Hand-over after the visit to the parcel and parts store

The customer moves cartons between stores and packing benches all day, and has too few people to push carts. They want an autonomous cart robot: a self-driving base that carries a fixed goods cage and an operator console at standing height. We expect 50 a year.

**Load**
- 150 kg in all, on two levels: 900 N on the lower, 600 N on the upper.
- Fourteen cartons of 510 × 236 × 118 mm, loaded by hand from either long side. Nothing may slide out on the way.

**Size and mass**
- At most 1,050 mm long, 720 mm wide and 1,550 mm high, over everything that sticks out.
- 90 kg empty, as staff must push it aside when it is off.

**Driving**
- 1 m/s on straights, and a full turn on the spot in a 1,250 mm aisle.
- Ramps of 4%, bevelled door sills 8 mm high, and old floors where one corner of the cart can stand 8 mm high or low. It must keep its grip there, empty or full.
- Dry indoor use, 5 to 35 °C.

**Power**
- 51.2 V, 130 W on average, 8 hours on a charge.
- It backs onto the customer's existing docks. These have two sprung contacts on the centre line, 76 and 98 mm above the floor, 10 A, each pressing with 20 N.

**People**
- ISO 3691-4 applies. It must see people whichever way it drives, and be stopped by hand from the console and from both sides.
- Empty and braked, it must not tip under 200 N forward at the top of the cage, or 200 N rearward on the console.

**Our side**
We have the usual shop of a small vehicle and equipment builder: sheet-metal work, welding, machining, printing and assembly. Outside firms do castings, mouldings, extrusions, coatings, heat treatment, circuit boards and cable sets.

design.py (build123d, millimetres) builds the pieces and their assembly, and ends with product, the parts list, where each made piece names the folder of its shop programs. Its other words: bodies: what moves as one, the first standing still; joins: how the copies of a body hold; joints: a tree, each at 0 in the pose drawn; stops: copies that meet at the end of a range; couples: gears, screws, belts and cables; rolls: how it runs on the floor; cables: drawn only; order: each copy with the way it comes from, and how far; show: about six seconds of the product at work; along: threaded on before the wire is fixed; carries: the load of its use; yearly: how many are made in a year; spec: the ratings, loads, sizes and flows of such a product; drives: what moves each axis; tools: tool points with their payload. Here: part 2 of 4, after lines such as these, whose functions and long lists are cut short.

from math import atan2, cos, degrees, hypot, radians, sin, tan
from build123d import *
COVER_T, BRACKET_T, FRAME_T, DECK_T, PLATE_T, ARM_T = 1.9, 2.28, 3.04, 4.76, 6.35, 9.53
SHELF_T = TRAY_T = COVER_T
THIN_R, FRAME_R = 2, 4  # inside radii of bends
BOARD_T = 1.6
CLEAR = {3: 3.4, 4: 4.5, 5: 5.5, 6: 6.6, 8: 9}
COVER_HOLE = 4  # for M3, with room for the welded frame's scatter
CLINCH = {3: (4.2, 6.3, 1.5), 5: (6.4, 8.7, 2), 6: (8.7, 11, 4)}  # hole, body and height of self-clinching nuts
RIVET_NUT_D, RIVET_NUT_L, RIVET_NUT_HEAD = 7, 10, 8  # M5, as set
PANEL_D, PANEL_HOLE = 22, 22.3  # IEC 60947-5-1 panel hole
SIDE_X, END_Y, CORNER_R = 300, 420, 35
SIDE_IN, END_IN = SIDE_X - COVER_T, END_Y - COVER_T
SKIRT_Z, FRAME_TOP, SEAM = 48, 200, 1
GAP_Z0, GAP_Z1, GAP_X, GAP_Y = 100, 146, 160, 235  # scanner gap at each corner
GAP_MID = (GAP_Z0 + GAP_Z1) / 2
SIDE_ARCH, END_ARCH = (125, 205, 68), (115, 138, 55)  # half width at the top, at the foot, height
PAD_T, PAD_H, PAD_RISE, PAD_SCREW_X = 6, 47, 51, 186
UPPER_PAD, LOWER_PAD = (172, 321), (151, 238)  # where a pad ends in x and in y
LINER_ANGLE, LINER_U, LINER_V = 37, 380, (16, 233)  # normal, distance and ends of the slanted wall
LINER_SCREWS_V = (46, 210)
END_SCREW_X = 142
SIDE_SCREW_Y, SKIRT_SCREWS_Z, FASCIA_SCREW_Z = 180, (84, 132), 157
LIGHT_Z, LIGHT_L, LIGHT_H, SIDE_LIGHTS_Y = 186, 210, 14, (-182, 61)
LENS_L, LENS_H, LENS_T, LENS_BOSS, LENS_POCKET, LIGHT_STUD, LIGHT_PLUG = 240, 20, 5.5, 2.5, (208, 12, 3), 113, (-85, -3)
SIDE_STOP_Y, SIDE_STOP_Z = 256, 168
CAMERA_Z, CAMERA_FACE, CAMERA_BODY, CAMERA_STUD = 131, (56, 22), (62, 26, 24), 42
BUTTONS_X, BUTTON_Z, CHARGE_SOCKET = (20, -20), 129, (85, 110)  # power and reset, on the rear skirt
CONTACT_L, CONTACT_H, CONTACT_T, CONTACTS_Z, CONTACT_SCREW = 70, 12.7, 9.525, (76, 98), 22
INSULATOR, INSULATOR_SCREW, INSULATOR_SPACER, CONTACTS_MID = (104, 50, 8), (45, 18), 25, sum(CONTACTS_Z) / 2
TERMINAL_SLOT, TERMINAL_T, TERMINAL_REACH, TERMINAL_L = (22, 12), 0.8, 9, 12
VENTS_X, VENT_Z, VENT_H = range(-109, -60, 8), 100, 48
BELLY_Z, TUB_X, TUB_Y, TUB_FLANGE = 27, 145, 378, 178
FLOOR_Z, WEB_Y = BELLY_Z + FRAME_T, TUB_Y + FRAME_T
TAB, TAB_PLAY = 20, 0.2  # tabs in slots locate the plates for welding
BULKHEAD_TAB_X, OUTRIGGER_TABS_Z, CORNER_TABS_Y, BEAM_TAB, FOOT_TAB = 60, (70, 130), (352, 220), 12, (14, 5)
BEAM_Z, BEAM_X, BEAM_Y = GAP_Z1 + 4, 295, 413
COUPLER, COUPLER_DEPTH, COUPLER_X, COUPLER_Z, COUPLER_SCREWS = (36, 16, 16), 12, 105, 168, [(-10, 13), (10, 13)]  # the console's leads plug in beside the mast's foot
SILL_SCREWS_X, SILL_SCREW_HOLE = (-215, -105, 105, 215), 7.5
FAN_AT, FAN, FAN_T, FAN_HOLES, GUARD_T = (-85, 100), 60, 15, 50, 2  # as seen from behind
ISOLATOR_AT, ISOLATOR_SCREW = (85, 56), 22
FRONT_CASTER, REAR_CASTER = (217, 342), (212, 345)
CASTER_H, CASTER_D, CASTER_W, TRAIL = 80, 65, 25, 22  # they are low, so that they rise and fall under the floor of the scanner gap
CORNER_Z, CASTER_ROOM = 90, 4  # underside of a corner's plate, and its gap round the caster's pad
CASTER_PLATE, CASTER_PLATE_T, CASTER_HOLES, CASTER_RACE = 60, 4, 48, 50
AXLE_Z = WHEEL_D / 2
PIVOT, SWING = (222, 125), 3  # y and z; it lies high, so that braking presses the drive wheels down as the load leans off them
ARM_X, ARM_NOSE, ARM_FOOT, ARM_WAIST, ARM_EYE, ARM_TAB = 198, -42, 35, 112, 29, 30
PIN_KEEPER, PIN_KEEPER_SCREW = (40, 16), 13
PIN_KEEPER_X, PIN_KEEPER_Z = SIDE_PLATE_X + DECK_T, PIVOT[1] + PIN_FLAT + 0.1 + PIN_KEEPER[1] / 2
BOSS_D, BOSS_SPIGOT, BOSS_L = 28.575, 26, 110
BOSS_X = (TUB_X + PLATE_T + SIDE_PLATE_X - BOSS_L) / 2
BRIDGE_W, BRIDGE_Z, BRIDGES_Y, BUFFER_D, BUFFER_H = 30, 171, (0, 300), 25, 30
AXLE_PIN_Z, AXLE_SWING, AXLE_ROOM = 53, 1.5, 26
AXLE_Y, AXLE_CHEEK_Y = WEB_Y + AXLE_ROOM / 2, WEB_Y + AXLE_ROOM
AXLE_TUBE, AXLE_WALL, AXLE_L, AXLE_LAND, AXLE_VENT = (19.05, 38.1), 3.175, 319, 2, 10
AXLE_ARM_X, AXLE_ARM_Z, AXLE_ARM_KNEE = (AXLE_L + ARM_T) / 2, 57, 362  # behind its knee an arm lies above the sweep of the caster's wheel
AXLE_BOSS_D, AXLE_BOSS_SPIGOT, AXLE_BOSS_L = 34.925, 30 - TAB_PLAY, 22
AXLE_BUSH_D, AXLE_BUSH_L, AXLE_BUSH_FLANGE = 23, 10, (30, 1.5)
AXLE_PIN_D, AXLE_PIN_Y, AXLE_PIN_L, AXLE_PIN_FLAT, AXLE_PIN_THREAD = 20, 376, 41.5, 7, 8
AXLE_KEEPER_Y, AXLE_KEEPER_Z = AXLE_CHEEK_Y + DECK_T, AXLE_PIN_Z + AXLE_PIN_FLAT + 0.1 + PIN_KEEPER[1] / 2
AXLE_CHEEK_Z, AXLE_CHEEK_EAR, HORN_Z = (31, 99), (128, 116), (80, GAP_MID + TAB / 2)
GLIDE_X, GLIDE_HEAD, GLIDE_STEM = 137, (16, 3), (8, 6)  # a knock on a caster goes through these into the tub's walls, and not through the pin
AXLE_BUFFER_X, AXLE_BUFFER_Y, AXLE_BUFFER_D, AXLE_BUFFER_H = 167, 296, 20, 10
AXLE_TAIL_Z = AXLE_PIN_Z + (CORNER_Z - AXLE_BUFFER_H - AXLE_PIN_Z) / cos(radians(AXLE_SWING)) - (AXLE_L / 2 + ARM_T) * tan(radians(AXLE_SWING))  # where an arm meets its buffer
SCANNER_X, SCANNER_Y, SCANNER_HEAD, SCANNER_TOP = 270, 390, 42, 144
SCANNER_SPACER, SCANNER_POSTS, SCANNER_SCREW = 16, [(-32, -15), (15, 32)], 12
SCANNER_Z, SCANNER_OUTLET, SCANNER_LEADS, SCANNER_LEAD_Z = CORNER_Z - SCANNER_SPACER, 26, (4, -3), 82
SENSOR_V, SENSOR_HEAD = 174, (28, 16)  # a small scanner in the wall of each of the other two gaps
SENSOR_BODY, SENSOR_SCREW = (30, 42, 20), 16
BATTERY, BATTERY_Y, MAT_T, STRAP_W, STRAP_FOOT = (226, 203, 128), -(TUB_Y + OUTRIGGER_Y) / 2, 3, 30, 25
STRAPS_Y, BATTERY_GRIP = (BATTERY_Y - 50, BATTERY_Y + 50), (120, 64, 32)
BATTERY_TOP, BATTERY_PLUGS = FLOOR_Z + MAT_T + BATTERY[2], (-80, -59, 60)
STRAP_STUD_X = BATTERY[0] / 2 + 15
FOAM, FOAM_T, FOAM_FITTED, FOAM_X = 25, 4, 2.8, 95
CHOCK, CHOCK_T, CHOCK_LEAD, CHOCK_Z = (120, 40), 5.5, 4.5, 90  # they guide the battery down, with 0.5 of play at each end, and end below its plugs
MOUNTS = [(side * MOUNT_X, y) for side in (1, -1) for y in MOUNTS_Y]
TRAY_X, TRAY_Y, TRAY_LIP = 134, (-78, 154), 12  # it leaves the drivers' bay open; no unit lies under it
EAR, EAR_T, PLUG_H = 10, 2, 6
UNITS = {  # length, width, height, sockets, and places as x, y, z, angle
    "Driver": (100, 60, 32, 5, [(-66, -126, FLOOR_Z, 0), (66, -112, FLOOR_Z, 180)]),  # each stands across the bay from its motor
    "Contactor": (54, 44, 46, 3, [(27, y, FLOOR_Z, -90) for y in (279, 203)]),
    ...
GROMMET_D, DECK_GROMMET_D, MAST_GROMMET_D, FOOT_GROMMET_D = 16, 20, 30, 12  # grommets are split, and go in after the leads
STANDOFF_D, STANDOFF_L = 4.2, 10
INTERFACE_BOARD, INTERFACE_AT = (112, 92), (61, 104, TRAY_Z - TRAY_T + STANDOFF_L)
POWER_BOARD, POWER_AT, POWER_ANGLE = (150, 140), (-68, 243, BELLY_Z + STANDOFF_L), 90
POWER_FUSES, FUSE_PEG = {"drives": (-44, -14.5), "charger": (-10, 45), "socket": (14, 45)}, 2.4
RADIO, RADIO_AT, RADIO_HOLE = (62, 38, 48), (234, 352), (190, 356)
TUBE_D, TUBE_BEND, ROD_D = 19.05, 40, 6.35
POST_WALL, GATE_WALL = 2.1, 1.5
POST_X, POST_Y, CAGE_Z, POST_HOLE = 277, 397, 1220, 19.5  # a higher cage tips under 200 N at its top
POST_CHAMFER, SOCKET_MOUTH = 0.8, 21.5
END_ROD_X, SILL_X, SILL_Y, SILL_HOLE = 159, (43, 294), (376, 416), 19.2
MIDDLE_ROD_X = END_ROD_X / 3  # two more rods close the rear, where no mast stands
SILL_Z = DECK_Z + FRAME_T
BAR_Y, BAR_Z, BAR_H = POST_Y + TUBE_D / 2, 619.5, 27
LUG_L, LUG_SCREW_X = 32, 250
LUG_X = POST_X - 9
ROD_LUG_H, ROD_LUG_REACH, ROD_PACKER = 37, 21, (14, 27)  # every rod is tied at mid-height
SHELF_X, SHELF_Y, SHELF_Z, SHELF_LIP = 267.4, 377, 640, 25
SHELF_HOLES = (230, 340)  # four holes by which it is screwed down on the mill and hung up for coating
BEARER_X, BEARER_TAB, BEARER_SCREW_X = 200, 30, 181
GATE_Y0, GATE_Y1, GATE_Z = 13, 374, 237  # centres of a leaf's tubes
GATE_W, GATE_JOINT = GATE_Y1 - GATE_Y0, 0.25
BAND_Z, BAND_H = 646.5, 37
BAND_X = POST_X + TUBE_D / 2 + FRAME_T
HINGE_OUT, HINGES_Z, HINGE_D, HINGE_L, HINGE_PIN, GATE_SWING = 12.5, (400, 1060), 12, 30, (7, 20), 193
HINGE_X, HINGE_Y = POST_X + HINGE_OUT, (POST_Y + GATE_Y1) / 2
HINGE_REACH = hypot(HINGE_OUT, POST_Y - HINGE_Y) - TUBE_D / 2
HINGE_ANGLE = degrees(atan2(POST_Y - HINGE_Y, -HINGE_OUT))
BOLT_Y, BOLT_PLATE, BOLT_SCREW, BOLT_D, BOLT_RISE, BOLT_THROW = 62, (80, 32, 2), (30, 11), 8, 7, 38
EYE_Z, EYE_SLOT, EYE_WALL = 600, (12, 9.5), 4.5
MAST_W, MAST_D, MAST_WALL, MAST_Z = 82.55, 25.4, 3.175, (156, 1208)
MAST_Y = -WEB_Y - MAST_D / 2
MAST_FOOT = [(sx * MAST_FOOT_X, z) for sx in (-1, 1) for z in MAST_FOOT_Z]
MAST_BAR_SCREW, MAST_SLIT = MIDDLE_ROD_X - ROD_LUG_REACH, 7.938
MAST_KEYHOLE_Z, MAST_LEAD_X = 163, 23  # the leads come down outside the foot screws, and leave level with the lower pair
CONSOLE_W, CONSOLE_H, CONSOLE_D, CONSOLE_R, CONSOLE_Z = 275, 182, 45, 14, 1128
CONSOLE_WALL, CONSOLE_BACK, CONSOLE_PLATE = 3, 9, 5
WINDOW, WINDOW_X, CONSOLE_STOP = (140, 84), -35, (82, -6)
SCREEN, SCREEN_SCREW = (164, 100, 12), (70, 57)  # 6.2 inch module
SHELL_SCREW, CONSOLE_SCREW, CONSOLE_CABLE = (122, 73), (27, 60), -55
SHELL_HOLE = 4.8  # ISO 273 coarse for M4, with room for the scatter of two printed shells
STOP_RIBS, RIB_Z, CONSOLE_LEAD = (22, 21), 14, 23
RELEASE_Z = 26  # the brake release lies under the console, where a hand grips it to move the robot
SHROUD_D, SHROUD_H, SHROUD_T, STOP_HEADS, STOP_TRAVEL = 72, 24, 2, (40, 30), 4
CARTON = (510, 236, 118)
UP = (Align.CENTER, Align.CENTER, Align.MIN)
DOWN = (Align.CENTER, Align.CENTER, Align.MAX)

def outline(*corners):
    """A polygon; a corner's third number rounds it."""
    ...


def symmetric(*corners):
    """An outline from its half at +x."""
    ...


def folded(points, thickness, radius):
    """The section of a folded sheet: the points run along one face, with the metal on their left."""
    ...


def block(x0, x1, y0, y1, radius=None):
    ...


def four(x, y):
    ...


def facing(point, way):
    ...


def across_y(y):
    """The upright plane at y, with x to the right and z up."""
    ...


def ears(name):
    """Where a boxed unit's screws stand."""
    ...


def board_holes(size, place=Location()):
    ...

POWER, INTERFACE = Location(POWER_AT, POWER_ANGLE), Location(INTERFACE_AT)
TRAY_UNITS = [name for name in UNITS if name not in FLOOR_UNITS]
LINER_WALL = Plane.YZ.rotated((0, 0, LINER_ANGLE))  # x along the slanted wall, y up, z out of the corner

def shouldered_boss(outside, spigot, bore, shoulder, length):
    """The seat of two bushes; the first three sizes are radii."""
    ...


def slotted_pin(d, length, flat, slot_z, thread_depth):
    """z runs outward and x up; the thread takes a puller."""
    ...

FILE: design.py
# ================================================================ front axle
def make_axle_tube():
    """It lies along x, with the pin's axis along y."""
    with BuildPart() as tube:
        with BuildSketch(Plane.YZ):
            RectangleRounded(*AXLE_TUBE, AXLE_WALL + 0.5)
            offset(amount=-AXLE_WALL, mode=Mode.SUBTRACT)
        extrude(amount=AXLE_L / 2, both=True)
        with Locations(Plane.XZ):
            Hole((AXLE_BOSS_SPIGOT + TAB_PLAY) / 2)
            with GridLocations(2 * GLIDE_X, 0, 2, 1):
                Hole(GLIDE_STEM[0] / 2)
    return tube.part


AXLE_BOSS_SHOULDER = (AXLE_BOSS_L - AXLE_TUBE[0]) / 2


def make_axle_boss():
    """It is welded into both walls of the tube, with its shoulder against the rear one; z runs forward."""
    return shouldered_boss(AXLE_BOSS_D / 2, AXLE_BOSS_SPIGOT / 2, AXLE_BUSH_D / 2, AXLE_BOSS_SHOULDER, AXLE_BOSS_L)


def make_axle_arm():
    """Its nose caps the tube's end, its back carries the caster's pad, and its tail meets a buffer. It is drawn with x to the rear and y up."""
    caster, half = -FRONT_CASTER[1], CASTER_PLATE / 2
    nose, tail = -AXLE_Y - AXLE_TUBE[0] / 2 - AXLE_LAND, AXLE_BUFFER_D / 2 - AXLE_BUFFER_Y
    foot, top = [AXLE_PIN_Z + side * (AXLE_TUBE[1] / 2 + AXLE_LAND) for side in (-1, 1)]
    with BuildPart() as arm:
        with BuildSketch():
            add(outline((nose, foot, 4), (-WEB_Y, foot, 4), (-AXLE_ARM_KNEE, AXLE_ARM_Z, 15), (tail, AXLE_ARM_Z, 6), (tail, AXLE_TAIL_Z), (caster + half, AXLE_TAIL_Z, 5),
                        (caster + half - 6, CASTER_H), (caster - half, CASTER_H), (-WEB_Y, top, 5), (nose, top, 4)))
            add(block(caster - ARM_TAB / 2, caster + ARM_TAB / 2, CASTER_H, CASTER_H + FOOT_TAB[1]))
            with Locations((-AXLE_Y, AXLE_PIN_Z)):  # it vents the tube, and takes a peg of the welding jig
                Circle(AXLE_VENT / 2, mode=Mode.SUBTRACT)
        extrude(amount=ARM_T / 2, both=True)
    return arm.part


def make_axle_pad():
    """The swivel's axis is at its origin; turned half round, it fits the other side."""
    edge, half = AXLE_L / 2 - FRONT_CASTER[0], CASTER_PLATE / 2
    with BuildPart() as pad:
        with BuildSketch():
            add(block(edge, half, -half, half, 6))
            with Locations((edge + ARM_T / 2, 0)):
                Rectangle(ARM_T + TAB_PLAY, ARM_TAB + TAB_PLAY, mode=Mode.SUBTRACT)
            with GridLocations(CASTER_HOLES, CASTER_HOLES, 2, 2):
                Circle(6 / 2, mode=Mode.SUBTRACT)
        extrude(amount=PLATE_T)
    return pad.part


def make_axle_cheek():
    """The front support of the axle's pin, drawn as seen from outside; its ends sit on the tabs of the tub's horns, and face the front glides."""
    (foot, top), (ear_x, ear_z), end = AXLE_CHEEK_Z, AXLE_CHEEK_EAR, TUB_X - TAB_PLAY
    with BuildPart() as cheek:
        with BuildSketch():
            add(symmetric((AXLE_PIN_D, foot, 20), (end, AXLE_PIN_Z - GLIDE_HEAD[0] / 2, 6), (end, ear_z), (ear_x, ear_z, 3), (ear_x, top, 3)))
            with Locations((0, CORNER_Z)), GridLocations(2 * end, 0, 2, 1):
                Rectangle(2 * FRAME_T, CORNER_Z - HORN_Z[0] + TAB_PLAY, align=(Align.CENTER, Align.MAX), mode=Mode.SUBTRACT)
            with Locations((0, AXLE_PIN_Z)):
                Circle(AXLE_PIN_D / 2, mode=Mode.SUBTRACT)
            with Locations((0, AXLE_KEEPER_Z)), GridLocations(2 * PIN_KEEPER_SCREW, 0, 2, 1):
                Circle(5 / 2, mode=Mode.SUBTRACT)
        extrude(amount=DECK_T)
    return cheek.part


AXLE_PIN_SLOT_Z = AXLE_KEEPER_Y + FRAME_T / 2 - AXLE_PIN_Y


def make_axle_pin():
    return slotted_pin(AXLE_PIN_D, AXLE_PIN_L, AXLE_PIN_FLAT, AXLE_PIN_SLOT_Z, AXLE_PIN_THREAD)


def make_axle_glide():
    # the ribs of its stem are left out
    with BuildPart() as glide:
        Cylinder(GLIDE_HEAD[0] / 2, GLIDE_HEAD[1], align=UP)
        chamfer(glide.edges().sort_by(Axis.Z)[-1], 1)
        Cylinder(GLIDE_STEM[0] / 2 + 0.025, GLIDE_STEM[1], align=DOWN)
        chamfer(glide.edges().sort_by(Axis.Z)[0], 1)
    return glide.part


# ================================================================ covers
def wrap(x):
    """The plan of a side cover, which runs round both corners as far as x."""
    return folded([(x, -END_Y), (SIDE_X, -END_Y), (SIDE_X, END_Y), (x, END_Y)], COVER_T, CORNER_R - COVER_T)


def light_window():
    with BuildSketch() as window:
        SlotOverall(LIGHT_L + 0.6, LIGHT_H + 0.6)
        with GridLocations(2 * LIGHT_STUD, 0, 2, 1):
            Circle(3 / 2)
    return window.sketch


def make_side_skirt():
    top, foot, height = SIDE_ARCH
    with BuildPart() as skirt:
        extrude(Plane.XY.offset(SKIRT_Z) * wrap(GAP_X + SEAM), amount=GAP_Z1 - SEAM - SKIRT_Z)
        with BuildSketch(Plane.YZ):
            add(symmetric((foot, SKIRT_Z), (top, height, 20)))
            add(block(GAP_Y, END_Y + 10, GAP_Z0, FRAME_TOP, 10))
            add(block(-END_Y - 10, -GAP_Y, GAP_Z0, FRAME_TOP, 10))
            with Locations(*[(side * SIDE_SCREW_Y, z) for side in (-1, 1) for z in SKIRT_SCREWS_Z]):
                Circle(COVER_HOLE / 2)
        extrude(amount=SIDE_X, mode=Mode.SUBTRACT)
        with Locations(Plane.XZ), Locations((PAD_SCREW_X, GAP_MID - PAD_RISE)):
            Hole(COVER_HOLE / 2)
    return skirt.part


def make_side_fascia():
    with BuildPart() as fascia:
        extrude(Plane.XY.offset(GAP_Z1) * wrap(UPPER_PAD[0]), amount=FRAME_TOP - 0.5 - GAP_Z1)
        with BuildSketch(Plane.YZ):
            with Locations(*[(y, LIGHT_Z) for y in SIDE_LIGHTS_Y]):
                add(light_window())
            with Locations((SIDE_STOP_Y, SIDE_STOP_Z)):
                Circle(PANEL_HOLE / 2)
            with Locations(*[(side * SIDE_SCREW_Y, FASCIA_SCREW_Z) for side in (-1, 1)]):
                Circle(COVER_HOLE / 2)
        extrude(amount=SIDE_X, mode=Mode.SUBTRACT)
        with Locations(Plane.XZ), Locations((PAD_SCREW_X, GAP_MID + PAD_RISE)):
            Hole(COVER_HOLE / 2)
    return fascia.part


def make_end_fascia():
    """Like both end skirts, it is drawn as seen from outside, with its outer face at z = 0."""
    with BuildPart() as fascia:
        with BuildSketch():
            add(symmetric((UPPER_PAD[0] - SEAM, GAP_Z1), (UPPER_PAD[0] - SEAM, FRAME_TOP - 0.5)))
            with Locations((0, LIGHT_Z)):
                add(light_window(), mode=Mode.SUBTRACT)
            with Locations((0, GAP_MID + PAD_RISE)), GridLocations(2 * END_SCREW_X, 0, 2, 1):
                Circle(COVER_HOLE / 2, mode=Mode.SUBTRACT)
        extrude(amount=-COVER_T)
    return fascia.part


def end_skirt():
    top, foot, height = END_ARCH
    with BuildSketch() as skirt:
        add(symmetric((top, height, 10), (foot, SKIRT_Z), (GAP_X, SKIRT_Z), (GAP_X, GAP_Z1 - SEAM)))
        with Locations((0, GAP_MID - PAD_RISE / 2)), GridLocations(2 * END_SCREW_X, PAD_RISE, 2, 2):
            Circle(COVER_HOLE / 2, mode=Mode.SUBTRACT)
    return skirt.sketch


def make_front_skirt():
    with BuildPart() as skirt:
        with BuildSketch():
            add(end_skirt())
            with Locations((0, CAMERA_Z)):
                RectangleRounded(CAMERA_FACE[0] + 0.6, CAMERA_FACE[1] + 0.6, 5, mode=Mode.SUBTRACT)
                with GridLocations(2 * CAMERA_STUD, 0, 2, 1):
                    Circle(3 / 2, mode=Mode.SUBTRACT)
        extrude(amount=-COVER_T)
    return skirt.part


def make_rear_skirt():
    with BuildPart() as skirt:
        with BuildSketch():
            add(end_skirt())
            with Locations(*[(x, BUTTON_Z) for x in BUTTONS_X], CHARGE_SOCKET):
                Circle(PANEL_HOLE / 2, mode=Mode.SUBTRACT)
            with Locations(ISOLATOR_AT):  # fingers reach its knob here
                Circle(24, mode=Mode.SUBTRACT)
            with Locations(*[(x, VENT_Z) for x in VENTS_X]):
                SlotOverall(VENT_H, 4, rotation=90, mode=Mode.SUBTRACT)
            with Locations((0, CONTACTS_MID)):
                RectangleRounded(CONTACT_L + 8, 43, 3, mode=Mode.SUBTRACT)
        extrude(amount=-COVER_T)
    return skirt.part


LINER_HALF, LINER_BACK = (GAP_Z1 - GAP_Z0) / 2, LINER_U - COVER_T


def corner_piece(section):
    """A section run along the slanted wall, and trimmed to the inside of the covers."""
    with BuildPart() as piece:
        extrude(Plane.XZ.rotated((0, 0, LINER_ANGLE)).offset(-LINER_V[0]) * section, amount=LINER_V[0] - LINER_V[1])
        extrude(outline((0, 0), (SIDE_IN - 0.5, 0), (SIDE_IN - 0.5, END_IN - 0.5, CORNER_R - COVER_T - 0.5), (0, END_IN - 0.5)), amount=GAP_Z1, both=True, mode=Mode.INTERSECT)
    return piece.part


def make_liner(sensor=False):
    """The slanted wall and the floor of a scanner gap; turned over, it is wall and ceiling of the neighbouring corner."""
    floor = -LINER_HALF - COVER_T
    with BuildPart() as liner:
        add(corner_piece(folded([(LINER_BACK, LINER_HALF), (LINER_BACK, floor), (LINER_BACK + 120, floor)], COVER_T, THIN_R)))
        with Locations(LINER_WALL.offset(LINER_U)), Locations(*[(v, 0) for v in LINER_SCREWS_V]):
            Hole(COVER_HOLE / 2, COVER_T)
        if sensor:
            with BuildSketch(LINER_WALL.offset(LINER_U)), Locations((SENSOR_V, 0)):
                RectangleRounded(SENSOR_HEAD[0] + 1, SENSOR_HEAD[1] + 1, 1)
                with GridLocations(0, 2 * SENSOR_SCREW, 1, 2):
                    Circle(CLEAR[3] / 2)
            extrude(amount=-COVER_T, mode=Mode.SUBTRACT)
    return liner.part


def make_liner_plate(scanner=False):
    with BuildPart() as plate:
        add(corner_piece(block(LINER_BACK, LINER_BACK + 120, LINER_HALF, LINER_HALF + COVER_T)))
        if scanner:
            with Locations((SCANNER_X, SCANNER_Y, LINER_HALF)):
                Hole(SCANNER_HEAD / 2 + 1.5)
    return plate.part


def make_pad(x, y):
    side, end = SIDE_X + PAD_T, END_Y + PAD_T
    with BuildPart() as pad:
        extrude(folded([(side, y), (side, end), (x, end)], PAD_T, CORNER_R), amount=PAD_H / 2, both=True)
        with Locations(Plane.XZ), Locations((PAD_SCREW_X, 0)):
            Hole(4.5)
    return pad.part


def make_lens():
    with BuildPart() as lens:
        Box(LENS_L, LENS_H, LENS_T, align=DOWN)
        with BuildSketch():
            SlotOverall(LIGHT_L, LIGHT_H)
        extrude(amount=LENS_BOSS)
        with BuildSketch(Plane.XY.offset(-LENS_T)):
            SlotOverall(*LENS_POCKET[:2])
        extrude(amount=LENS_POCKET[2], mode=Mode.SUBTRACT)
        with GridLocations(2 * LIGHT_STUD, 0, 2, 1):
            Hole(CLEAR[3] / 2)
    return lens.part


def make_insulator():
    """It stands on four spacers from the rear plate, which takes the push of the dock's sprung contacts."""
    pitch = CONTACTS_Z[1] - CONTACTS_Z[0]
    with BuildPart() as insulator:
        with BuildSketch():
            RectangleRounded(*INSULATOR[:2], 4)
            with Locations((TERMINAL_REACH / 2, 0)), GridLocations(0, pitch, 1, 2):  # a lead's ring terminal lies here, on the copper itself
                SlotOverall(*TERMINAL_SLOT, mode=Mode.SUBTRACT)
        extrude(amount=-INSULATOR[2])
        with Locations(*four(*INSULATOR_SCREW), *four(CONTACT_SCREW, pitch / 2)):
            Hole(CLEAR[4] / 2)
    return insulator.part


def make_ring_terminal():
    with BuildPart() as terminal:
        with BuildSketch():
            Circle(4)
            add(block(0, TERMINAL_REACH, -2.5, 2.5))
            Circle(4.3 / 2, mode=Mode.SUBTRACT)
        extrude(amount=-TERMINAL_T)
        with Locations((TERMINAL_REACH, 0)):
            Cylinder(2.8, TERMINAL_L, align=DOWN)
    return terminal.part


def make_contact_bar():
    with BuildPart() as bar:
        Box(CONTACT_L, CONTACT_H, CONTACT_T, align=UP)
        with GridLocations(CONTACT_SCREW, 0, 3, 1):
            Hole(4 / 2)
    return bar.part


# ================================================================ sensors and electrics
SCANNER_FEET = [(side * SCANNER_SCREW, 0) for side in (-1, 1)]


def make_scanner_bracket():
    """It hangs on two spacers under the corner's plate."""
    with BuildPart() as bracket:
        with BuildSketch():
            Circle(SCANNER_HEAD / 2 - 3)
            for post in SCANNER_POSTS:
                SlotCenterPoint(Vector(post) / 2, post, 13)
            with Locations(*SCANNER_POSTS):
                Circle(CLEAR[4] / 2, mode=Mode.SUBTRACT)
            with Locations(*SCANNER_FEET):
                Circle(CLEAR[3] / 2, mode=Mode.SUBTRACT)
        extrude(amount=-BRACKET_T)
    return bracket.part


def make_scanner():
    """The skirts leave it 244 of its 270 degrees; the corner sensors look into the wedges that remain."""
    with BuildPart() as scanner:
        Cylinder(SCANNER_HEAD / 2, SCANNER_TOP - SCANNER_Z, align=UP)
        fillet(scanner.edges().sort_by(Axis.Z)[-1], 3)
        extrude(block(3 - SCANNER_OUTLET, 0, -9, 10, 2), amount=SCANNER_SPACER - 2)
        with Locations(*[facing((-SCANNER_OUTLET, y, SCANNER_LEAD_Z - SCANNER_Z), (1, 0, 0)) for y in SCANNER_LEADS]):
            Cylinder(3, 4, align=UP)
        with Locations(*SCANNER_FEET):
            Hole(3 / 2, 6)
    return scanner.part


SENSOR_FEET = [(0, side * SENSOR_SCREW) for side in (-1, 1)]


def make_corner_sensor():
    """The wall's face is at z = 0, and half of the head stands out of it."""
    with BuildPart() as sensor:
        with Locations(facing((0, 0, 0), (0, 1, 0))):
            Cylinder(SENSOR_HEAD[0] / 2, SENSOR_HEAD[1])
        fillet(sensor.edges().filter_by(GeomType.CIRCLE), 2)
        with Locations((0, 0, -COVER_T)):
            Box(*SENSOR_BODY, align=DOWN)
            Cylinder(3, SENSOR_BODY[2] + 3, align=DOWN)
            with Locations(*SENSOR_FEET):
                Hole(3 / 2, 6)
    return sensor.part


def make_camera():
    width, height, depth = CAMERA_BODY
    with BuildPart() as camera:
        with BuildSketch():
            RectangleRounded(width, height, 6)
        extrude(amount=-depth)
        Box(2 * CAMERA_STUD + 10, 12, 3, align=DOWN)
        with BuildSketch():
            RectangleRounded(*CAMERA_FACE, 4.7)
        extrude(amount=COVER_T + 0.5)
        with BuildSketch(Plane.XY.offset(COVER_T - 0.5)):
            SlotOverall(26, 11)
        extrude(amount=1, mode=Mode.SUBTRACT)
        with Locations((width / 2, 0, 6 - depth)):
            Box(12, 10, 7)
        with GridLocations(2 * CAMERA_STUD, 0, 2, 1):
            Hole(CLEAR[3] / 2, 3)
    return camera.part


def make_camera_glass():
    with BuildPart() as glass:
        with BuildSketch():
            SlotOverall(26, 11)
        extrude(amount=1)
    return glass.part


def make_battery():
    width, length, height = BATTERY
    with BuildPart() as battery:
        Box(width, length, height, align=UP)
        fillet(battery.edges().filter_by(Axis.Y).group_by(Axis.Z)[-1], 4)
        with Locations((0, length / 2, height)):  # recess for the plugs
            Box(180, 50, 36, mode=Mode.SUBTRACT, align=DOWN)
        with Locations(*[(x, length / 2 - 18, height - 18) for x in BATTERY_PLUGS]):
            Box(16, 14, 14)
        with BuildSketch(Plane.XY.offset(height)):  # a handle across a well, over its centre of mass
            RectangleRounded(*BATTERY_GRIP[:2], 10)
        extrude(amount=-BATTERY_GRIP[2], mode=Mode.SUBTRACT)
        with BuildSketch(Plane.YZ), Locations((0, height - 5)):
            SlotOverall(18, 8)
        extrude(amount=BATTERY_GRIP[0] / 2, both=True)
    return battery.part


def make_battery_strap():
    half, height, foot = BATTERY[0] / 2 + 0.5, MAT_T + BATTERY[2] + FOAM_FITTED, BATTERY[0] / 2 + STRAP_FOOT
    with BuildPart() as strap:
        extrude(Plane.XZ * folded([(-foot, 0), (-half, 0), (-half, height), (half, height), (half, 0), (foot, 0)], COVER_T, THIN_R), amount=STRAP_W / 2, both=True)
        with GridLocations(2 * STRAP_STUD_X, 0, 2, 1):
            Hole(CLEAR[5] / 2)
    return strap.part


def make_foam(*size):
    with BuildPart() as pad:
        Box(*size, align=DOWN)
    return pad.part


CHOCK_SECTION = [(0, 0), (CHOCK_T, 0), (CHOCK_T, CHOCK[1] - CHOCK_LEAD), (1, CHOCK[1]), (0, CHOCK[1])]

def make_chock():
    """A hard, bevelled strip; its back is at y = 0."""
    with BuildPart() as chock:
        extrude(Plane.YZ * outline(*CHOCK_SECTION), amount=CHOCK[0] / 2, both=True)
    return chock.part


def make_battery_mat():
    with BuildPart() as mat:
        with BuildSketch():
            RectangleRounded(BATTERY[0] - 4, BATTERY[1] - 4, 8)
        extrude(amount=MAT_T)
    return mat.part


def make_tray():
    """The units stand at z = 0."""
    with BuildPart() as tray:
        section = folded([(-TRAY_X, TRAY_LIP), (-TRAY_X, -TRAY_T), (TRAY_X, -TRAY_T), (TRAY_X, TRAY_LIP)], TRAY_T, THIN_R)
        extrude(across_y(TRAY_Y[0]) * section, amount=TRAY_Y[1] - TRAY_Y[0], dir=(0, 1, 0))
        with Locations(*MOUNTS):
            Hole(CLEAR[4] / 2)
        with Locations(*[ear[:2] for name in TRAY_UNITS for ear in ears(name)]):
            Hole(CLINCH[3][0] / 2)
        with Locations(*board_holes(INTERFACE_BOARD, INTERFACE)):
            Hole(STANDOFF_D / 2)
    return tray.part


def sockets(name):
    """Where a boxed unit's sockets stand, and the way that they face: up from its lid, in rows of seven at most, or from the computer's front."""
    length, width, height, count, _ = UNITS[name]
    rows = (count + 6) // 7
    along = [(k + 0.5) * length * rows / count - length / 2 for k in range(count // rows)]
    if name == "Computer":
        return [Plane((x, -width / 2, 14), (1, 0, 0), (0, -1, 0)).location for x in along]
    return [Pos(x, (row + 0.5) * width / rows - width / 2, height) for row in range(rows) for x in along]


def make_unit(name):
    """A bought unit in a box with two screw ears, and keyed sockets."""
    length, width, height, *_ = UNITS[name]
    with BuildPart() as unit:
        Box(length, width, height, align=UP)
        chamfer(unit.edges().filter_by(Axis.X).group_by(Axis.Z)[-1], 2)
        Box(length + 2 * EAR, min(width, 40), EAR_T, align=UP)
        with Locations(*sockets(name)):
            Box(11, 10, PLUG_H, align=UP)
            with Locations((0, 5.5, 0)):
                Box(3, 1, PLUG_H, align=UP)
        if name == "Computer":  # cooling fins
            with Locations((0, 0, height)), GridLocations(0, 8, 1, 11):
                Box(length, 4, 9, align=DOWN, mode=Mode.SUBTRACT)
        if name == "Driver":
            with Locations((0, 0, height)), GridLocations(0, 36, 1, 2), GridLocations(0, 7, 1, 3):
                Box(length, 3.5, 6, align=DOWN, mode=Mode.SUBTRACT)
        with GridLocations(length + EAR, 0, 2, 1):
            Hole(CLEAR[3] / 2, EAR_T)
    return unit.part


def make_board(size):
    with BuildPart() as board:
        with BuildSketch():
            RectangleRounded(*size, 3)
            with Locations(*board_holes(size)):
                Circle(3.2 / 2, mode=Mode.SUBTRACT)
        extrude(amount=BOARD_T)
    return board.part


def make_power_board():
    with BuildPart() as board:
        add(make_board(POWER_BOARD))
        with Locations(*POWER_FUSES.values()):
            Hole(FUSE_PEG / 2)
    return board.part


def make_interface_board():
    return make_board(INTERFACE_BOARD)


def make_light_board():
    with BuildPart() as board:
        with BuildSketch():
            RectangleRounded(LENS_L - 2, LENS_H - 2, 2)
            with GridLocations(2 * LIGHT_STUD, 0, 2, 1):
                Circle(3.2 / 2, mode=Mode.SUBTRACT)
        extrude(amount=BOARD_T)
    return board.part


def make_fan():
    # frame and impeller are one piece
    with BuildPart() as fan:
        with BuildSketch():
            RectangleRounded(FAN, FAN, 4)
            Circle(FAN / 2 - 2, mode=Mode.SUBTRACT)
            Circle(13)
            with PolarLocations(20, 7):
                Rectangle(20, 7, rotation=25)
            with GridLocations(FAN_HOLES, FAN_HOLES, 2, 2):
                Circle(3.6 / 2, mode=Mode.SUBTRACT)
        extrude(amount=-FAN_T)
    return fan.part


def make_fan_guard():
    with BuildPart() as guard:
        with BuildSketch():
            RectangleRounded(FAN, FAN, 4)
            for radius in (28, 21, 14):
                Circle(radius, mode=Mode.SUBTRACT)
                Circle(radius - 5)
            with PolarLocations(0, 2, start_angle=45, angular_range=180):
                Rectangle(FAN, 2)
            with GridLocations(FAN_HOLES, FAN_HOLES, 2, 2):
                Circle(3.6 / 2, mode=Mode.SUBTRACT)
        extrude(amount=-GUARD_T)
    return guard.part


def make_isolator():
    with BuildPart() as isolator:
        Box(54, 46, 42, align=DOWN)
        Cylinder(15, 10, align=UP)
        Box(29, 7, 22, align=UP)
        with Locations((0, 23, -28)), GridLocations(26, 0, 2, 1):
            Box(12, 2 * PLUG_H, 12)
        with GridLocations(2 * ISOLATOR_SCREW, 0, 2, 1):
            Hole(4 / 2, 8)
    return isolator.part


def make_panel_part(bezel, rise, depth, button=0, plunger=0):
    """A switch or socket for the 22 mm panel hole; the panel's face is at z = 0."""
    with BuildPart() as part:
        Cylinder(bezel / 2, rise, align=UP)
        chamfer(part.edges().sort_by(Axis.Z)[-1], 0.8)
        Cylinder(PANEL_D / 2, 14, align=DOWN)
        Box(15, 14, depth, align=DOWN)
        if button:
            Cylinder(button / 2, rise + 1.5, align=UP)
        if plunger:
            with Locations((0, 0, rise)):
                Hole(plunger / 2 + 0.05, 16)
    return part.part


def make_stop_head(diameter):
    with BuildPart() as head:
        revolve(Plane.XZ * outline((0, -10), (6, -10), (6, STOP_TRAVEL), (diameter / 2 - 4, STOP_TRAVEL), (diameter / 2, STOP_TRAVEL + 3), (diameter / 2, STOP_TRAVEL + 11, 5), (0, STOP_TRAVEL + 13)), Axis.Z)
    return head.part


def make_shroud():
    r = SHROUD_D / 2 - 1
    with BuildPart() as shroud:
        revolve(Plane.XZ * outline((PANEL_HOLE / 2, 0), (r, 0), (r - 2, SHROUD_H), (r - 5, SHROUD_H), (r - 5, SHROUD_T, 3), (PANEL_HOLE / 2, SHROUD_T)), Axis.Z)
        with BuildSketch():
            RectangleRounded(SHROUD_D, SHROUD_D, 14)
            Circle(PANEL_HOLE / 2, mode=Mode.SUBTRACT)
        extrude(amount=SHROUD_T)
        with Locations(facing((0, 0, SHROUD_H + 4), (1, 0, 0))):  # scallops for the fingers
            Hole(19)
    return shroud.part


def make_radio():
    width, depth, height = RADIO
    with BuildPart() as radio:
        with BuildSketch():
            RectangleRounded(width, depth, 5)
        extrude(amount=height - 10)
        with Locations(facing((8, depth / 2, 30), (0, 1, 0))):
            Cylinder(4, 3, align=UP)
        with GridLocations(width - 20, 0, 2, 1):
            Hole(4 / 2, 8)
    return radio.part


def make_radome():
    with BuildPart() as radome:
        with BuildSketch():
            RectangleRounded(*RADIO[:2], 5)
        extrude(amount=10)
        fillet(radome.edges().group_by(Axis.Z)[-1], 3)
    return radome.part


def make_coupler(mouth):
    """A socket at each end, along x, and a foot for two screws; mouth is a socket's width, height and corner radius."""
    length, width, _ = COUPLER
    with BuildPart() as coupler:
        Box(*COUPLER, align=UP)
        extrude(block(-length / 2, length / 2, 0, COUPLER_SCREWS[0][1] + 5, 3), amount=EAR_T)
        for side in (-1, 1):
            with BuildSketch(Plane.YZ.offset(side * length / 2)), Locations((0, width / 2)):
                RectangleRounded(*mouth)
            extrude(amount=-side * COUPLER_DEPTH, mode=Mode.SUBTRACT)
        with Locations(*COUPLER_SCREWS):
            Hole(CLEAR[3] / 2)
    return coupler.part


def make_grommet(panel, hole=GROMMET_D):
    # its split is drawn shut
    r = hole / 2
    with BuildPart() as grommet:
        revolve(Plane.XZ * outline((r - 3, 2), (r + 2.5, 2), (r + 2.5, 0), (r, 0), (r, -panel), (r + 1.5, -panel), (r, -panel - 2), (r - 3, -panel - 2)), Axis.Z)
    return grommet.part


# ================================================================ cage
def make_end_hoop():
    """Nothing ties its feet together, so its long legs spring to the span of the beam's sockets as they go in."""
    with BuildPart() as hoop:
        with BuildLine() as path:
            FilletPolyline((-POST_X, 0, BEAM_Z), (-POST_X, 0, CAGE_Z), (POST_X, 0, CAGE_Z), (POST_X, 0, BEAM_Z), radius=TUBE_BEND)
        with BuildSketch(Plane((-POST_X, 0, BEAM_Z), (0, -1, 0), (0, 0, 1))):  # the seam of its faces so runs clear of the rods
            Circle(TUBE_D / 2)
            Circle(TUBE_D / 2 - POST_WALL, mode=Mode.SUBTRACT)
        sweep(path=path.wire())
        chamfer([edge for edge in hoop.edges().group_by(Axis.Z)[0] if edge.radius > TUBE_D / 2 - 1], POST_CHAMFER)
    return hoop.part


def make_gate_hoop():
    # one tube, butt-welded in the middle of its bottom rail; the root gap is left open
    half, joint = GATE_W / 2, GATE_JOINT
    with BuildPart() as hoop:
        with BuildLine() as path:
            FilletPolyline((0, joint, GATE_Z), (0, half, GATE_Z), (0, half, CAGE_Z), (0, -half, CAGE_Z), (0, -half, GATE_Z), (0, -joint, GATE_Z), radius=TUBE_BEND)
        with BuildSketch(Plane(origin=(0, joint, GATE_Z), z_dir=(0, 1, 0))):
            Circle(TUBE_D / 2)
            Circle(TUBE_D / 2 - GATE_WALL, mode=Mode.SUBTRACT)
        sweep(path=path.wire())
    return hoop.part


END_ROD_L, GATE_ROD_L = CAGE_Z - TUBE_D / 2 - SILL_Z, CAGE_Z - GATE_Z - TUBE_D


def make_rod(length):
    with BuildPart() as rod:
        Cylinder(ROD_D / 2, length, align=UP)
    return rod.part


def make_end_rod():
    return make_rod(END_ROD_L)


def make_gate_rod():
    return make_rod(GATE_ROD_L)


def make_sill():
    """The foot of a post and a rod, beside the mast; turned over, it fits the neighbouring corner."""
    with BuildPart() as sill:
        with BuildSketch():
            add(outline((SILL_X[0], SILL_Y[0], 4), (SILL_X[1], SILL_Y[0], 4), (SILL_X[1], SILL_Y[1], 26), (SILL_X[0], SILL_Y[1], 4)))
            with Locations((POST_X, POST_Y)):
                Circle(SILL_HOLE / 2, mode=Mode.SUBTRACT)
            with Locations(*[(x, POST_Y) for x in SILL_SCREWS_X if x > 0]):
                Circle(SILL_SCREW_HOLE / 2, mode=Mode.SUBTRACT)
        extrude(amount=FRAME_T / 2, both=True)
    return sill.part


def make_lug():
    with BuildPart() as lug:
        with BuildSketch():
            add(outline((LUG_X, -BAR_H / 2), (LUG_X, BAR_H / 2), (LUG_X - LUG_L, BAR_H / 2, 4), (LUG_X - LUG_L, -BAR_H / 2, 4)))
            with Locations((LUG_SCREW_X, 0)):
                Circle(6 / 2, mode=Mode.SUBTRACT)
        extrude(amount=PLATE_T / 2, both=True)
    return lug.part


def make_rod_lug():
    """Welded to an end rod, which stands at x = 0, and screwed to the crossbar."""
    with BuildPart() as lug:
        with BuildSketch():
            add(block(-ROD_LUG_REACH - 8, ROD_D, -ROD_LUG_H / 2, ROD_LUG_H / 2, 3))
            with Locations((-ROD_LUG_REACH, 0)):
                Circle(5 / 2, mode=Mode.SUBTRACT)
        extrude(amount=PLATE_T / 2, both=True)
    return lug.part


def make_rod_packer():
    """It fills the gap between a gate's rod and its band, and is welded to both."""
    with BuildPart() as packer:
        with BuildSketch():
            RectangleRounded(*ROD_PACKER, 2)
        extrude(amount=-PLATE_T)
    return packer.part


def make_crossbar():
    with BuildPart() as bar:
        with BuildSketch():
            RectangleRounded(2 * POST_X, BAR_H, 3)
            with Locations(*[(side * x, 0) for side in (-1, 1) for x in (LUG_SCREW_X, BEARER_SCREW_X)]):
                Circle(CLEAR[6] / 2, mode=Mode.SUBTRACT)
            with Locations(*[(side * x, 0) for side in (-1, 1) for x in (MAST_BAR_SCREW, END_ROD_X - ROD_LUG_REACH)]):  # the inner pair takes the mast, or the middle rods
                Circle(CLEAR[5] / 2, mode=Mode.SUBTRACT)
        extrude(amount=PLATE_T)
    return bar.part


def make_shelf():
    top = SHELF_T
    with BuildPart() as shelf:
        extrude(Plane.XZ * folded([(SHELF_X, top - SHELF_LIP), (SHELF_X, top), (-SHELF_X, top), (-SHELF_X, top - SHELF_LIP)], SHELF_T, THIN_R), amount=SHELF_Y, both=True)
        with Locations(*four(*SHELF_HOLES)):
            Hole(CLEAR[5] / 2)
    return shelf.part


def make_bearer():
    foot = BAR_Z - BAR_H / 2
    with BuildPart() as bearer:
        section = folded([(BEARER_X - BEARER_TAB, -BAR_Y), (BEARER_X, -BAR_Y), (BEARER_X, BAR_Y), (BEARER_X - BEARER_TAB, BAR_Y)], FRAME_T, FRAME_R)
        extrude(Plane.XY.offset(foot) * section, amount=SHELF_Z - foot)
        with Locations(Plane.XZ), Locations((BEARER_SCREW_X, BAR_Z)):
            Hole(CLINCH[6][0] / 2)
    return bearer.part


def make_bolt_eye():
    """It hooks round the shelf's lip and stands out between two leaves, so that the bolt pins both to the shelf."""
    axis, lip = BAND_X + BOLT_RISE, SHELF_Z + SHELF_T - SHELF_LIP - 0.5
    nose, top = axis + EYE_SLOT[1] / 2 + EYE_WALL, BAND_Z + EYE_SLOT[0] / 2 + EYE_WALL
    with BuildPart() as eye:
        with BuildSketch():
            add(outline((BEARER_X, SHELF_Z), (BEARER_X, BAR_Z), (SHELF_X - 15, EYE_Z, 10), (SHELF_X + 15, EYE_Z, 10), (nose, BAND_Z - 16, 10), (nose, top, 8), (axis - 8, top, 8),
                        (SHELF_X, SHELF_Z - 2), (SHELF_X, lip), (SHELF_X - 5, lip), (SHELF_X - 5, SHELF_Z)))
            with Locations((axis, BAND_Z)):
                SlotOverall(*EYE_SLOT, rotation=90, mode=Mode.SUBTRACT)
        extrude(amount=FRAME_T)
    return eye.part


def make_gate_band():
    """x runs from the meeting stile to the hinge stile; the outer face is at z = 0."""
    with BuildPart() as band:
        with BuildSketch():
            add(block(GATE_Y0, GATE_Y1, -BAND_H / 2, BAND_H / 2, 3))
            with Locations((BOLT_Y, 0)), Locations(*four(*BOLT_SCREW)):
                Circle(3 / 2, mode=Mode.SUBTRACT)
        extrude(amount=-FRAME_T)
    return band.part


def make_hinge_half(pin):
    """Half of a weld-on hinge; its rib points along x, and the halves meet at z = 0."""
    way = DOWN if pin else UP
    with BuildPart() as half:
        Cylinder(HINGE_D / 2, HINGE_L, align=way)
        fillet(half.edges().sort_by(Axis.Z)[0 if pin else -1], 4)
        with Locations((HINGE_REACH / 2, 0, 0)):
            Box(HINGE_REACH, 4, HINGE_L - 4, align=way)
        if pin:
            Cylinder(HINGE_PIN[0] / 2 - 0.03, HINGE_PIN[1], align=UP)
        else:
            Hole(HINGE_PIN[0] / 2, HINGE_PIN[1] + 1)
    return half.part


def make_bolt_plate(keeper):
    """The case of the spring bolt, or its keeper; the bolt shoots toward -x."""
    length, width, thickness = BOLT_PLATE
    barrel = 24 if keeper else length
    with BuildPart() as plate:
        with BuildSketch():
            RectangleRounded(length, width, 3)
            with Locations(*four(*BOLT_SCREW)):
                Circle(COVER_HOLE / 2, mode=Mode.SUBTRACT)
        extrude(amount=thickness)
        with BuildSketch(Plane.YZ.offset(-length / 2)):
            add(symmetric((6.5, 0), (6.5, BOLT_RISE + 6.5, 6)))
        extrude(amount=barrel)
        with Locations(facing((0, 0, BOLT_RISE), (1, 0, 0))):
            Hole(BOLT_D / 2 + (0.5 if keeper else 0.1))
        if not keeper:
            with BuildSketch(Plane.XY.offset(BOLT_RISE)), Locations((BOLT_THROW / 2 - 10, 0)):
                SlotCenterToCenter(BOLT_THROW, 5.1)
            extrude(amount=10, mode=Mode.SUBTRACT)
    return plate.part


def make_bolt():
    tip = 2 * BOLT_Y - BOLT_PLATE[0] / 2 + 10
    with BuildPart() as bolt:
        with Locations(facing((-tip, 0, 0), (1, 0, 0))):
            Cylinder(BOLT_D / 2, tip + 15, align=UP)
        chamfer(bolt.edges().sort_by(Axis.X)[0], 1.5)
        with Locations((-10, 0, 0)):
            Cylinder(2.5, 10, align=UP)
            with Locations((0, 0, 7)):
                Cylinder(7, 9, align=UP)
        fillet(bolt.edges().sort_by(Axis.Z)[-1], 3)
    return bolt.part


MAST_NUTS = [*[(x, CONSOLE_Z + z) for x, z in four(*CONSOLE_SCREW)], *[(side * MAST_BAR_SCREW, BAR_Z) for side in (-1, 1)]]


def make_mast():
    front, back = across_y(-MAST_D / 2), across_y(MAST_D / 2)
    with BuildPart() as mast:
        with BuildSketch(Plane.XY.offset(MAST_Z[0])):
            RectangleRounded(MAST_W, MAST_D, MAST_WALL + 0.5)
            RectangleRounded(MAST_W - 2 * MAST_WALL, MAST_D - 2 * MAST_WALL, 0.5, mode=Mode.SUBTRACT)
        extrude(amount=MAST_Z[1] - MAST_Z[0])
        with Locations(front):
            with Locations(*MAST_FOOT):  # the key reaches the foot screws here
                Hole(6, MAST_WALL)
            with Locations(*MAST_NUTS):
                CounterSinkHole(RIVET_NUT_D / 2, RIVET_NUT_HEAD / 2, MAST_WALL, counter_sink_angle=90)
            with Locations((0, CONSOLE_Z + CONSOLE_CABLE)):
                Hole(MAST_GROMMET_D / 2, MAST_WALL)
        with Locations(back), Locations(*MAST_FOOT):
            Hole(CLEAR[6] / 2, MAST_WALL)
        with BuildSketch(Plane.YZ), Locations((0, MAST_KEYHOLE_Z)):  # a finished lead comes out of the open foot, and is laid into the keyhole at each side
            Circle(FOOT_GROMMET_D / 2)
            Rectangle(MAST_SLIT, MAST_KEYHOLE_Z - MAST_Z[0], align=(Align.CENTER, Align.MAX))
        extrude(amount=MAST_W / 2, both=True, mode=Mode.SUBTRACT)
    return mast.part


# ================================================================ console: z points out of the screen, from the mast's face
def make_console_back():
    wall = CONSOLE_WALL
    with BuildPart() as back:
        with BuildSketch():
            RectangleRounded(CONSOLE_W, CONSOLE_H, CONSOLE_R)
        extrude(amount=CONSOLE_BACK)
        fillet(back.edges().group_by(Axis.Z)[0], 3)
        with BuildSketch(Plane.XY.offset(CONSOLE_BACK)):  # lip that locates the front shell
            RectangleRounded(CONSOLE_W - 2 * wall - 1, CONSOLE_H - 2 * wall - 1, CONSOLE_R - wall - 0.5)
        extrude(amount=3)
        with BuildSketch(Plane.XY.offset(CONSOLE_PLATE)):
            RectangleRounded(CONSOLE_W - 2 * wall - 5, CONSOLE_H - 2 * wall - 5, CONSOLE_R - wall - 2.5)
        extrude(amount=CONSOLE_D, mode=Mode.SUBTRACT)
        with Locations(*four(*SHELL_SCREW)):
            Cylinder(6, CONSOLE_BACK, align=UP)
            Hole(SHELL_HOLE / 2)
        with Locations(*four(*CONSOLE_SCREW)):
            Hole(CLEAR[5] / 2)
        with Locations((0, CONSOLE_CABLE)):
            Hole(MAST_GROMMET_D / 2 + 4)
        with Locations((9, CONSOLE_CABLE + 28)):  # both leads are tied to this lug before they hang down the mast
            Box(5, 12, 26, align=UP)
            with Locations((0, 0, 18)):
                Box(5, 5, 3, mode=Mode.SUBTRACT)
    return back.part


SCREEN_SCREWS = [(WINDOW_X + x, y) for x, y in four(*SCREEN_SCREW)]
SCREEN_Z = CONSOLE_D - CONSOLE_WALL


def make_console_front():
    wall = CONSOLE_WALL
    with BuildPart() as front:
        with BuildSketch(Plane.XY.offset(CONSOLE_BACK)):
            RectangleRounded(CONSOLE_W, CONSOLE_H, CONSOLE_R)
        extrude(amount=CONSOLE_D - CONSOLE_BACK)
        fillet(front.edges().group_by(Axis.Z)[-1], 6)
        with BuildSketch(Plane.XY.offset(CONSOLE_BACK)):
            RectangleRounded(CONSOLE_W - 2 * wall, CONSOLE_H - 2 * wall, CONSOLE_R - wall)
        extrude(amount=SCREEN_Z - CONSOLE_BACK, mode=Mode.SUBTRACT)
        fillet(front.faces().filter_by(Plane.XY).sort_by(Axis.Z)[-2].edges(), 3)
        with BuildSketch(Plane.XY.offset(SCREEN_Z)), Locations((WINDOW_X, 0)):
            RectangleRounded(*WINDOW, 2)
        extrude(amount=wall, taper=-25, mode=Mode.SUBTRACT)
        with BuildSketch(Plane.XY.offset(RIB_Z)):  # ribs carry a blow on the stop button to the walls
            (x, y), (dx, dy) = CONSOLE_STOP, STOP_RIBS
            with Locations((x, 0)), GridLocations(2 * dx, 0, 2, 1):
                Rectangle(wall, CONSOLE_H - wall)
            with Locations((x - dx, y)), GridLocations(0, 2 * dy, 1, 2):
                Rectangle((CONSOLE_W - wall) / 2 - x + dx, wall, align=(Align.MIN, Align.CENTER))
        extrude(amount=SCREEN_Z - RIB_Z)
        with Locations(facing((x - dx, y, CONSOLE_LEAD), (1, 0, 0)), facing((x, y - dy, RELEASE_Z), (0, 1, 0))):
            Hole(5, wall)
        with Locations(facing((x, -CONSOLE_H / 2, RELEASE_Z), (0, -1, 0))):
            Hole(PANEL_HOLE / 2, wall + 1)
        with Locations(CONSOLE_STOP):
            Hole(PANEL_HOLE / 2)
        with Locations(Plane.XY.offset(CONSOLE_BACK)), Locations(*four(*SHELL_SCREW)):
            Cylinder(5.5, SCREEN_Z - CONSOLE_BACK, align=UP)
            Hole(5 / 2, 10)
        with Locations(Plane.XY.offset(SCREEN_Z - SCREEN[2] + 2)), Locations(*SCREEN_SCREWS):
            Cylinder(4, SCREEN[2] - 2, align=UP)
            Hole(2.4 / 2, 9)
    return front.part


def make_screen():
    """Its glass is at z = 0."""
    width, height, depth = SCREEN
    with BuildPart() as screen:
        Box(width, height, depth, align=DOWN)
        with Locations((0, 0, -depth)):
            with GridLocations(2 * SCREEN_SCREW[0], 0, 2, 1):
                Box(12, 2 * SCREEN_SCREW[1] + 10, 2, align=UP)
            with Locations((-WINDOW_X - 8, 28)):
                Box(24, 20, 12, align=DOWN)
        with Locations(*four(*SCREEN_SCREW)):
            Hole(CLEAR[3] / 2)
    return screen.part


def make_carton():
    with BuildPart() as carton:
        Box(*CARTON)
        chamfer(carton.edges(), 2)
        Box(*[size - 6 for size in CARTON], mode=Mode.SUBTRACT)
    return carton.part


# ================================================================ standard fasteners
HEADS = {"ISO4762": {3: (5.5, 3, 2.5), 4: (7, 4, 3), 5: (8.5, 5, 4), 6: (10, 6, 5), 8: (13, 8, 6)},
         "ISO7380": {3: (5.7, 1.65, 2), 4: (7.6, 2.2, 2.5), 5: (9.5, 2.75, 3), 6: (10.5, 3.3, 4), 8: (14, 4.4, 5)},
         "ISO10642": {5: (11.2, 3.1, 3)}, "TAPPING": {2.9: (5.5, 2.4, 1.5)}}


def make_screw(name):
    kind, size = name.split()
    d, length = map(float, size.lstrip("M").split("x"))
    head, height, key = HEADS[kind][d]
    r, top = head / 2, 0 if kind == "ISO10642" else height
    crown = {"ISO4762": [(d / 2, 0), (r, 0), (r, 0.9 * height), (0.9 * r, height)], "ISO10642": [(d / 2, -height), (r, 0)]}.get(
        kind, [(d / 2, 0), (r, 0), (r, 0.15 * height), (0.9 * r, 0.4 * height), (0.42 * r, height)])
    with BuildPart() as screw:
        revolve(Plane.XZ * outline((0, -length), (0.39 * d, -length), (d / 2, 0.11 * d - length), *crown, (0, top)), Axis.Z)
        with BuildSketch(Plane.XY.offset(top)):
            RegularPolygon(key / 2, 6, major_radius=False)
        extrude(amount=-0.55 * height, mode=Mode.SUBTRACT)
    return screw.part


def make_nut(d, flats, height):
    with BuildPart() as nut:
        with BuildSketch():
            RegularPolygon(flats / 2, 6, major_radius=False)
            Circle(d / 2, mode=Mode.SUBTRACT)
        extrude(amount=height)
    return nut.part


def make_lock_nut(d, flats, hexagon, height):
    with BuildPart() as nut:
        add(make_nut(d, flats, hexagon))
        Cylinder(0.45 * flats, height, align=UP)
        Hole(d / 2)
    return nut.part


def make_clinch_nut(d):
    hole, body, height = CLINCH[d]
    with BuildPart() as nut:
        Cylinder(body / 2, height, align=UP)
        Cylinder(hole / 2, 0.9, align=DOWN)
        Hole(d / 2)
    return nut.part


def make_rivet_nut():
    # the plain bore ahead of its thread is left out
    r, head, bulge = RIVET_NUT_D / 2, RIVET_NUT_HEAD / 2, -MAST_WALL - 1.2
    with BuildPart() as nut:
        revolve(Plane.XZ * outline((0, 0), (head, 0), (r, r - head), (r, -MAST_WALL), (r + 1.2, -MAST_WALL), (r + 1.2, bulge), (r, bulge), (r, -RIVET_NUT_L), (0, -RIVET_NUT_L)), Axis.Z)
        Hole(5 / 2)
    return nut.part


def make_stud(d, length, way=UP):
    with BuildPart() as stud:
        Cylinder(d / 2, length, align=way)
    return stud.part


def make_insert():
    with BuildPart() as insert:
        Cylinder(5 / 2, 6, align=DOWN)
        Hole(4 / 2)
    return insert.part


# ================================================================ places
X, Y, Z = Vector(1, 0, 0), Vector(0, 1, 0), Vector(0, 0, 1)
FLIP = Rot(180, 0, 0)
HALF_TURN = [Rot(0, 0, 0), Rot(0, 0, 180)]  # rear then front, or left then right
CORNERS = [Rot(0, 0, 0), Rot(180, 0, 0), Rot(0, 0, 180), Rot(0, 180, 0)]  # rear left, front left, front right, rear right
SIGNS = [(1, 1), (1, -1), (-1, -1), (-1, 1)]
CORNER_NAMES = ["rear left", "front left", "front right", "rear right"]
SIDES, SIDE_NAMES = (1, -1), ("left", "right")
AXLES = [Plane((0, 0, AXLE_Z), Y, side * X).location for side in SIDES]
REAR, FRONT = [turn * Plane((0, END_Y, 0), -X, Y).location for turn in HALF_TURN]
FLANKS = [turn * Plane((SIDE_X, 0, 0), Y, X).location for turn in HALF_TURN]
REAR_PLATE = REAR * Pos(0, 0, TUB_Y - END_Y)
CONSOLE = Plane((0, MAST_Y - MAST_D / 2, CONSOLE_Z), X, -Y).location


def on_axles(x, *spots):
    return [axle * Pos(*spot, x) for axle in AXLES for spot in spots or [(0, 0)]]


def at_corners(z):
    return [Pos(0, 0, z) * corner for corner in CORNERS]


def turned_over(places):
    return [place * FLIP for place in places]


def upright(x):
    """A pair of plates that lie along the robot, with x to the rear and y up."""
    return [Plane.YZ.offset(side * x).location for side in SIDES]


def on_pivots(x):
    return [Plane((side * x, *PIVOT), Z, side * X).location for side in SIDES]


def on_axle_pin(y):
    return Plane((0, -y, AXLE_PIN_Z), Z, -Y).location


BUSHES = [pivot * turn * Pos(0, 0, BOSS_L / 2) for pivot in on_pivots(BOSS_X + BOSS_L / 2) for turn in (Rot(0, 0, 0), FLIP)]
AXLE_BUSHES = [on_axle_pin(AXLE_Y) * turn * Pos(0, 0, AXLE_BOSS_L / 2) for turn in (Rot(0, 0, 0), FLIP)]
GLIDES = [facing((x, y - AXLE_Y, AXLE_PIN_Z), y * Y) for x, y in four(GLIDE_X, AXLE_TUBE[0] / 2)]
PIN_KEEPERS = [*[Plane((side * PIN_KEEPER_X, PIVOT[0], PIN_KEEPER_Z), Y, side * X).location for side in SIDES], Plane((0, -AXLE_KEEPER_Y, AXLE_KEEPER_Z), X, -Y).location]
BRIDGES = [Pos(0, y, BRIDGE_Z) * turn for turn in HALF_TURN for y in BRIDGES_Y]
LINER_WALLS = [corner * LINER_WALL.location * Pos(0, 0, LINER_U) for corner in at_corners(GAP_MID)]
LINER_BRACKETS = [wall * Pos(v, 0, -COVER_T - DECK_T / 2) * Rot(0, 0, 180 * (k % 2)) for k, wall in enumerate(LINER_WALLS) for v in LINER_SCREWS_V]
SENSORS = [wall * Pos(SENSOR_V, 0) for wall in LINER_WALLS[0::2]]
FRONT_CASTERS = [Pos(side * FRONT_CASTER[0], -FRONT_CASTER[1], CASTER_H) for side in SIDES]
REAR_CASTERS = [Pos(side * REAR_CASTER[0], REAR_CASTER[1], CASTER_H) for side in SIDES]
CASTERS = [REAR_CASTERS[0], *FRONT_CASTERS, REAR_CASTERS[1]]
CASTER_AXLES = [caster * facing((0, TRAIL, CASTER_D / 2 - CASTER_H), X) for caster in CASTERS]
CORNER_PLATES = at_corners(CORNER_Z + PLATE_T / 2)
LIGHTS = [FRONT * Pos(0, LIGHT_Z), REAR * Pos(0, LIGHT_Z), *[flank * Pos(y, LIGHT_Z) for flank in FLANKS for y in SIDE_LIGHTS_Y]]
LIGHT_BACK = -COVER_T - LENS_T - BOARD_T
CAMERA = FRONT * Pos(0, CAMERA_Z)
STUDS = [light * Pos(side * LIGHT_STUD, 0) * FLIP for light in LIGHTS for side in SIDES] + [CAMERA * Pos(side * CAMERA_STUD, 0) * FLIP for side in SIDES]
STUD_NUTS = [stud * Pos(0, 0, -LIGHT_BACK if k < 2 * len(LIGHTS) else COVER_T + 3) for k, stud in enumerate(STUDS)]
STOPS = [CONSOLE * Pos(*CONSOLE_STOP, CONSOLE_D + SHROUD_T), *[flank * Pos(SIDE_STOP_Y, SIDE_STOP_Z) for flank in FLANKS]]
STOP_RISE = 5
BUTTONS = [REAR * Pos(x, BUTTON_Z) for x in BUTTONS_X]
RELEASE = CONSOLE * Pos(CONSOLE_STOP[0], -CONSOLE_H / 2, RELEASE_Z) * Rot(90, 0, 0)
PANEL_NUTS = [STOPS[0] * Pos(0, 0, -SHROUD_T - CONSOLE_WALL) * FLIP, *[place * Pos(0, 0, -COVER_T) * FLIP for place in [*STOPS[1:], *BUTTONS, REAR * Pos(CHARGE_SOCKET)]],
              RELEASE * Pos(0, 0, -CONSOLE_WALL) * FLIP]
CHARGER = REAR_PLATE * Pos(0, CONTACTS_MID, FRAME_T + INSULATOR_SPACER + INSULATOR[2])
CONTACTS = [CHARGER * Pos(0, z - CONTACTS_MID) for z in CONTACTS_Z]
SCANNERS = [turn * Pos(SCANNER_X, -SCANNER_Y, SCANNER_Z) for turn in HALF_TURN]
SCANNER_SPACERS = [scanner * Pos(post) for scanner in SCANNERS for post in SCANNER_POSTS]

LEAVES = [Pos(sx * POST_X, sy * (GATE_Y0 + GATE_Y1) / 2) for sx, sy in SIGNS]
BANDS = [Plane((sx * BAND_X, 0, BAND_Z), sy * Y, sx * X).location for sx, sy in SIGNS]
HINGES = [(Pos(sx * HINGE_X, sy * HINGE_Y, z), 90 - sx * (90 - HINGE_ANGLE), sy) for sx, sy in SIGNS for z in HINGES_Z]
BOLT_LEAVES, KEEPER_LEAVES = (1, 3), (0, 2)
BARS = [turn * Plane((0, BAR_Y, BAR_Z), X, Y).location for turn in HALF_TURN]
END_RODS = [*[(sx * END_ROD_X, sy * POST_Y) for sx, sy in SIGNS], *[(side * MIDDLE_ROD_X, POST_Y) for side in SIDES]]
ROD_LUGS = [Plane((x, y + y / POST_Y * (ROD_D + PLATE_T) / 2, BAR_Z), x * X, y * Y).location for x, y in END_RODS]
GATE_RODS_Y = [(GATE_Y0 + GATE_Y1) / 2 + side * GATE_W / 6 for side in SIDES]
COUPLERS = [Plane((side * COUPLER_X, -WEB_Y, COUPLER_Z), X, -Y).location for side in SIDES]
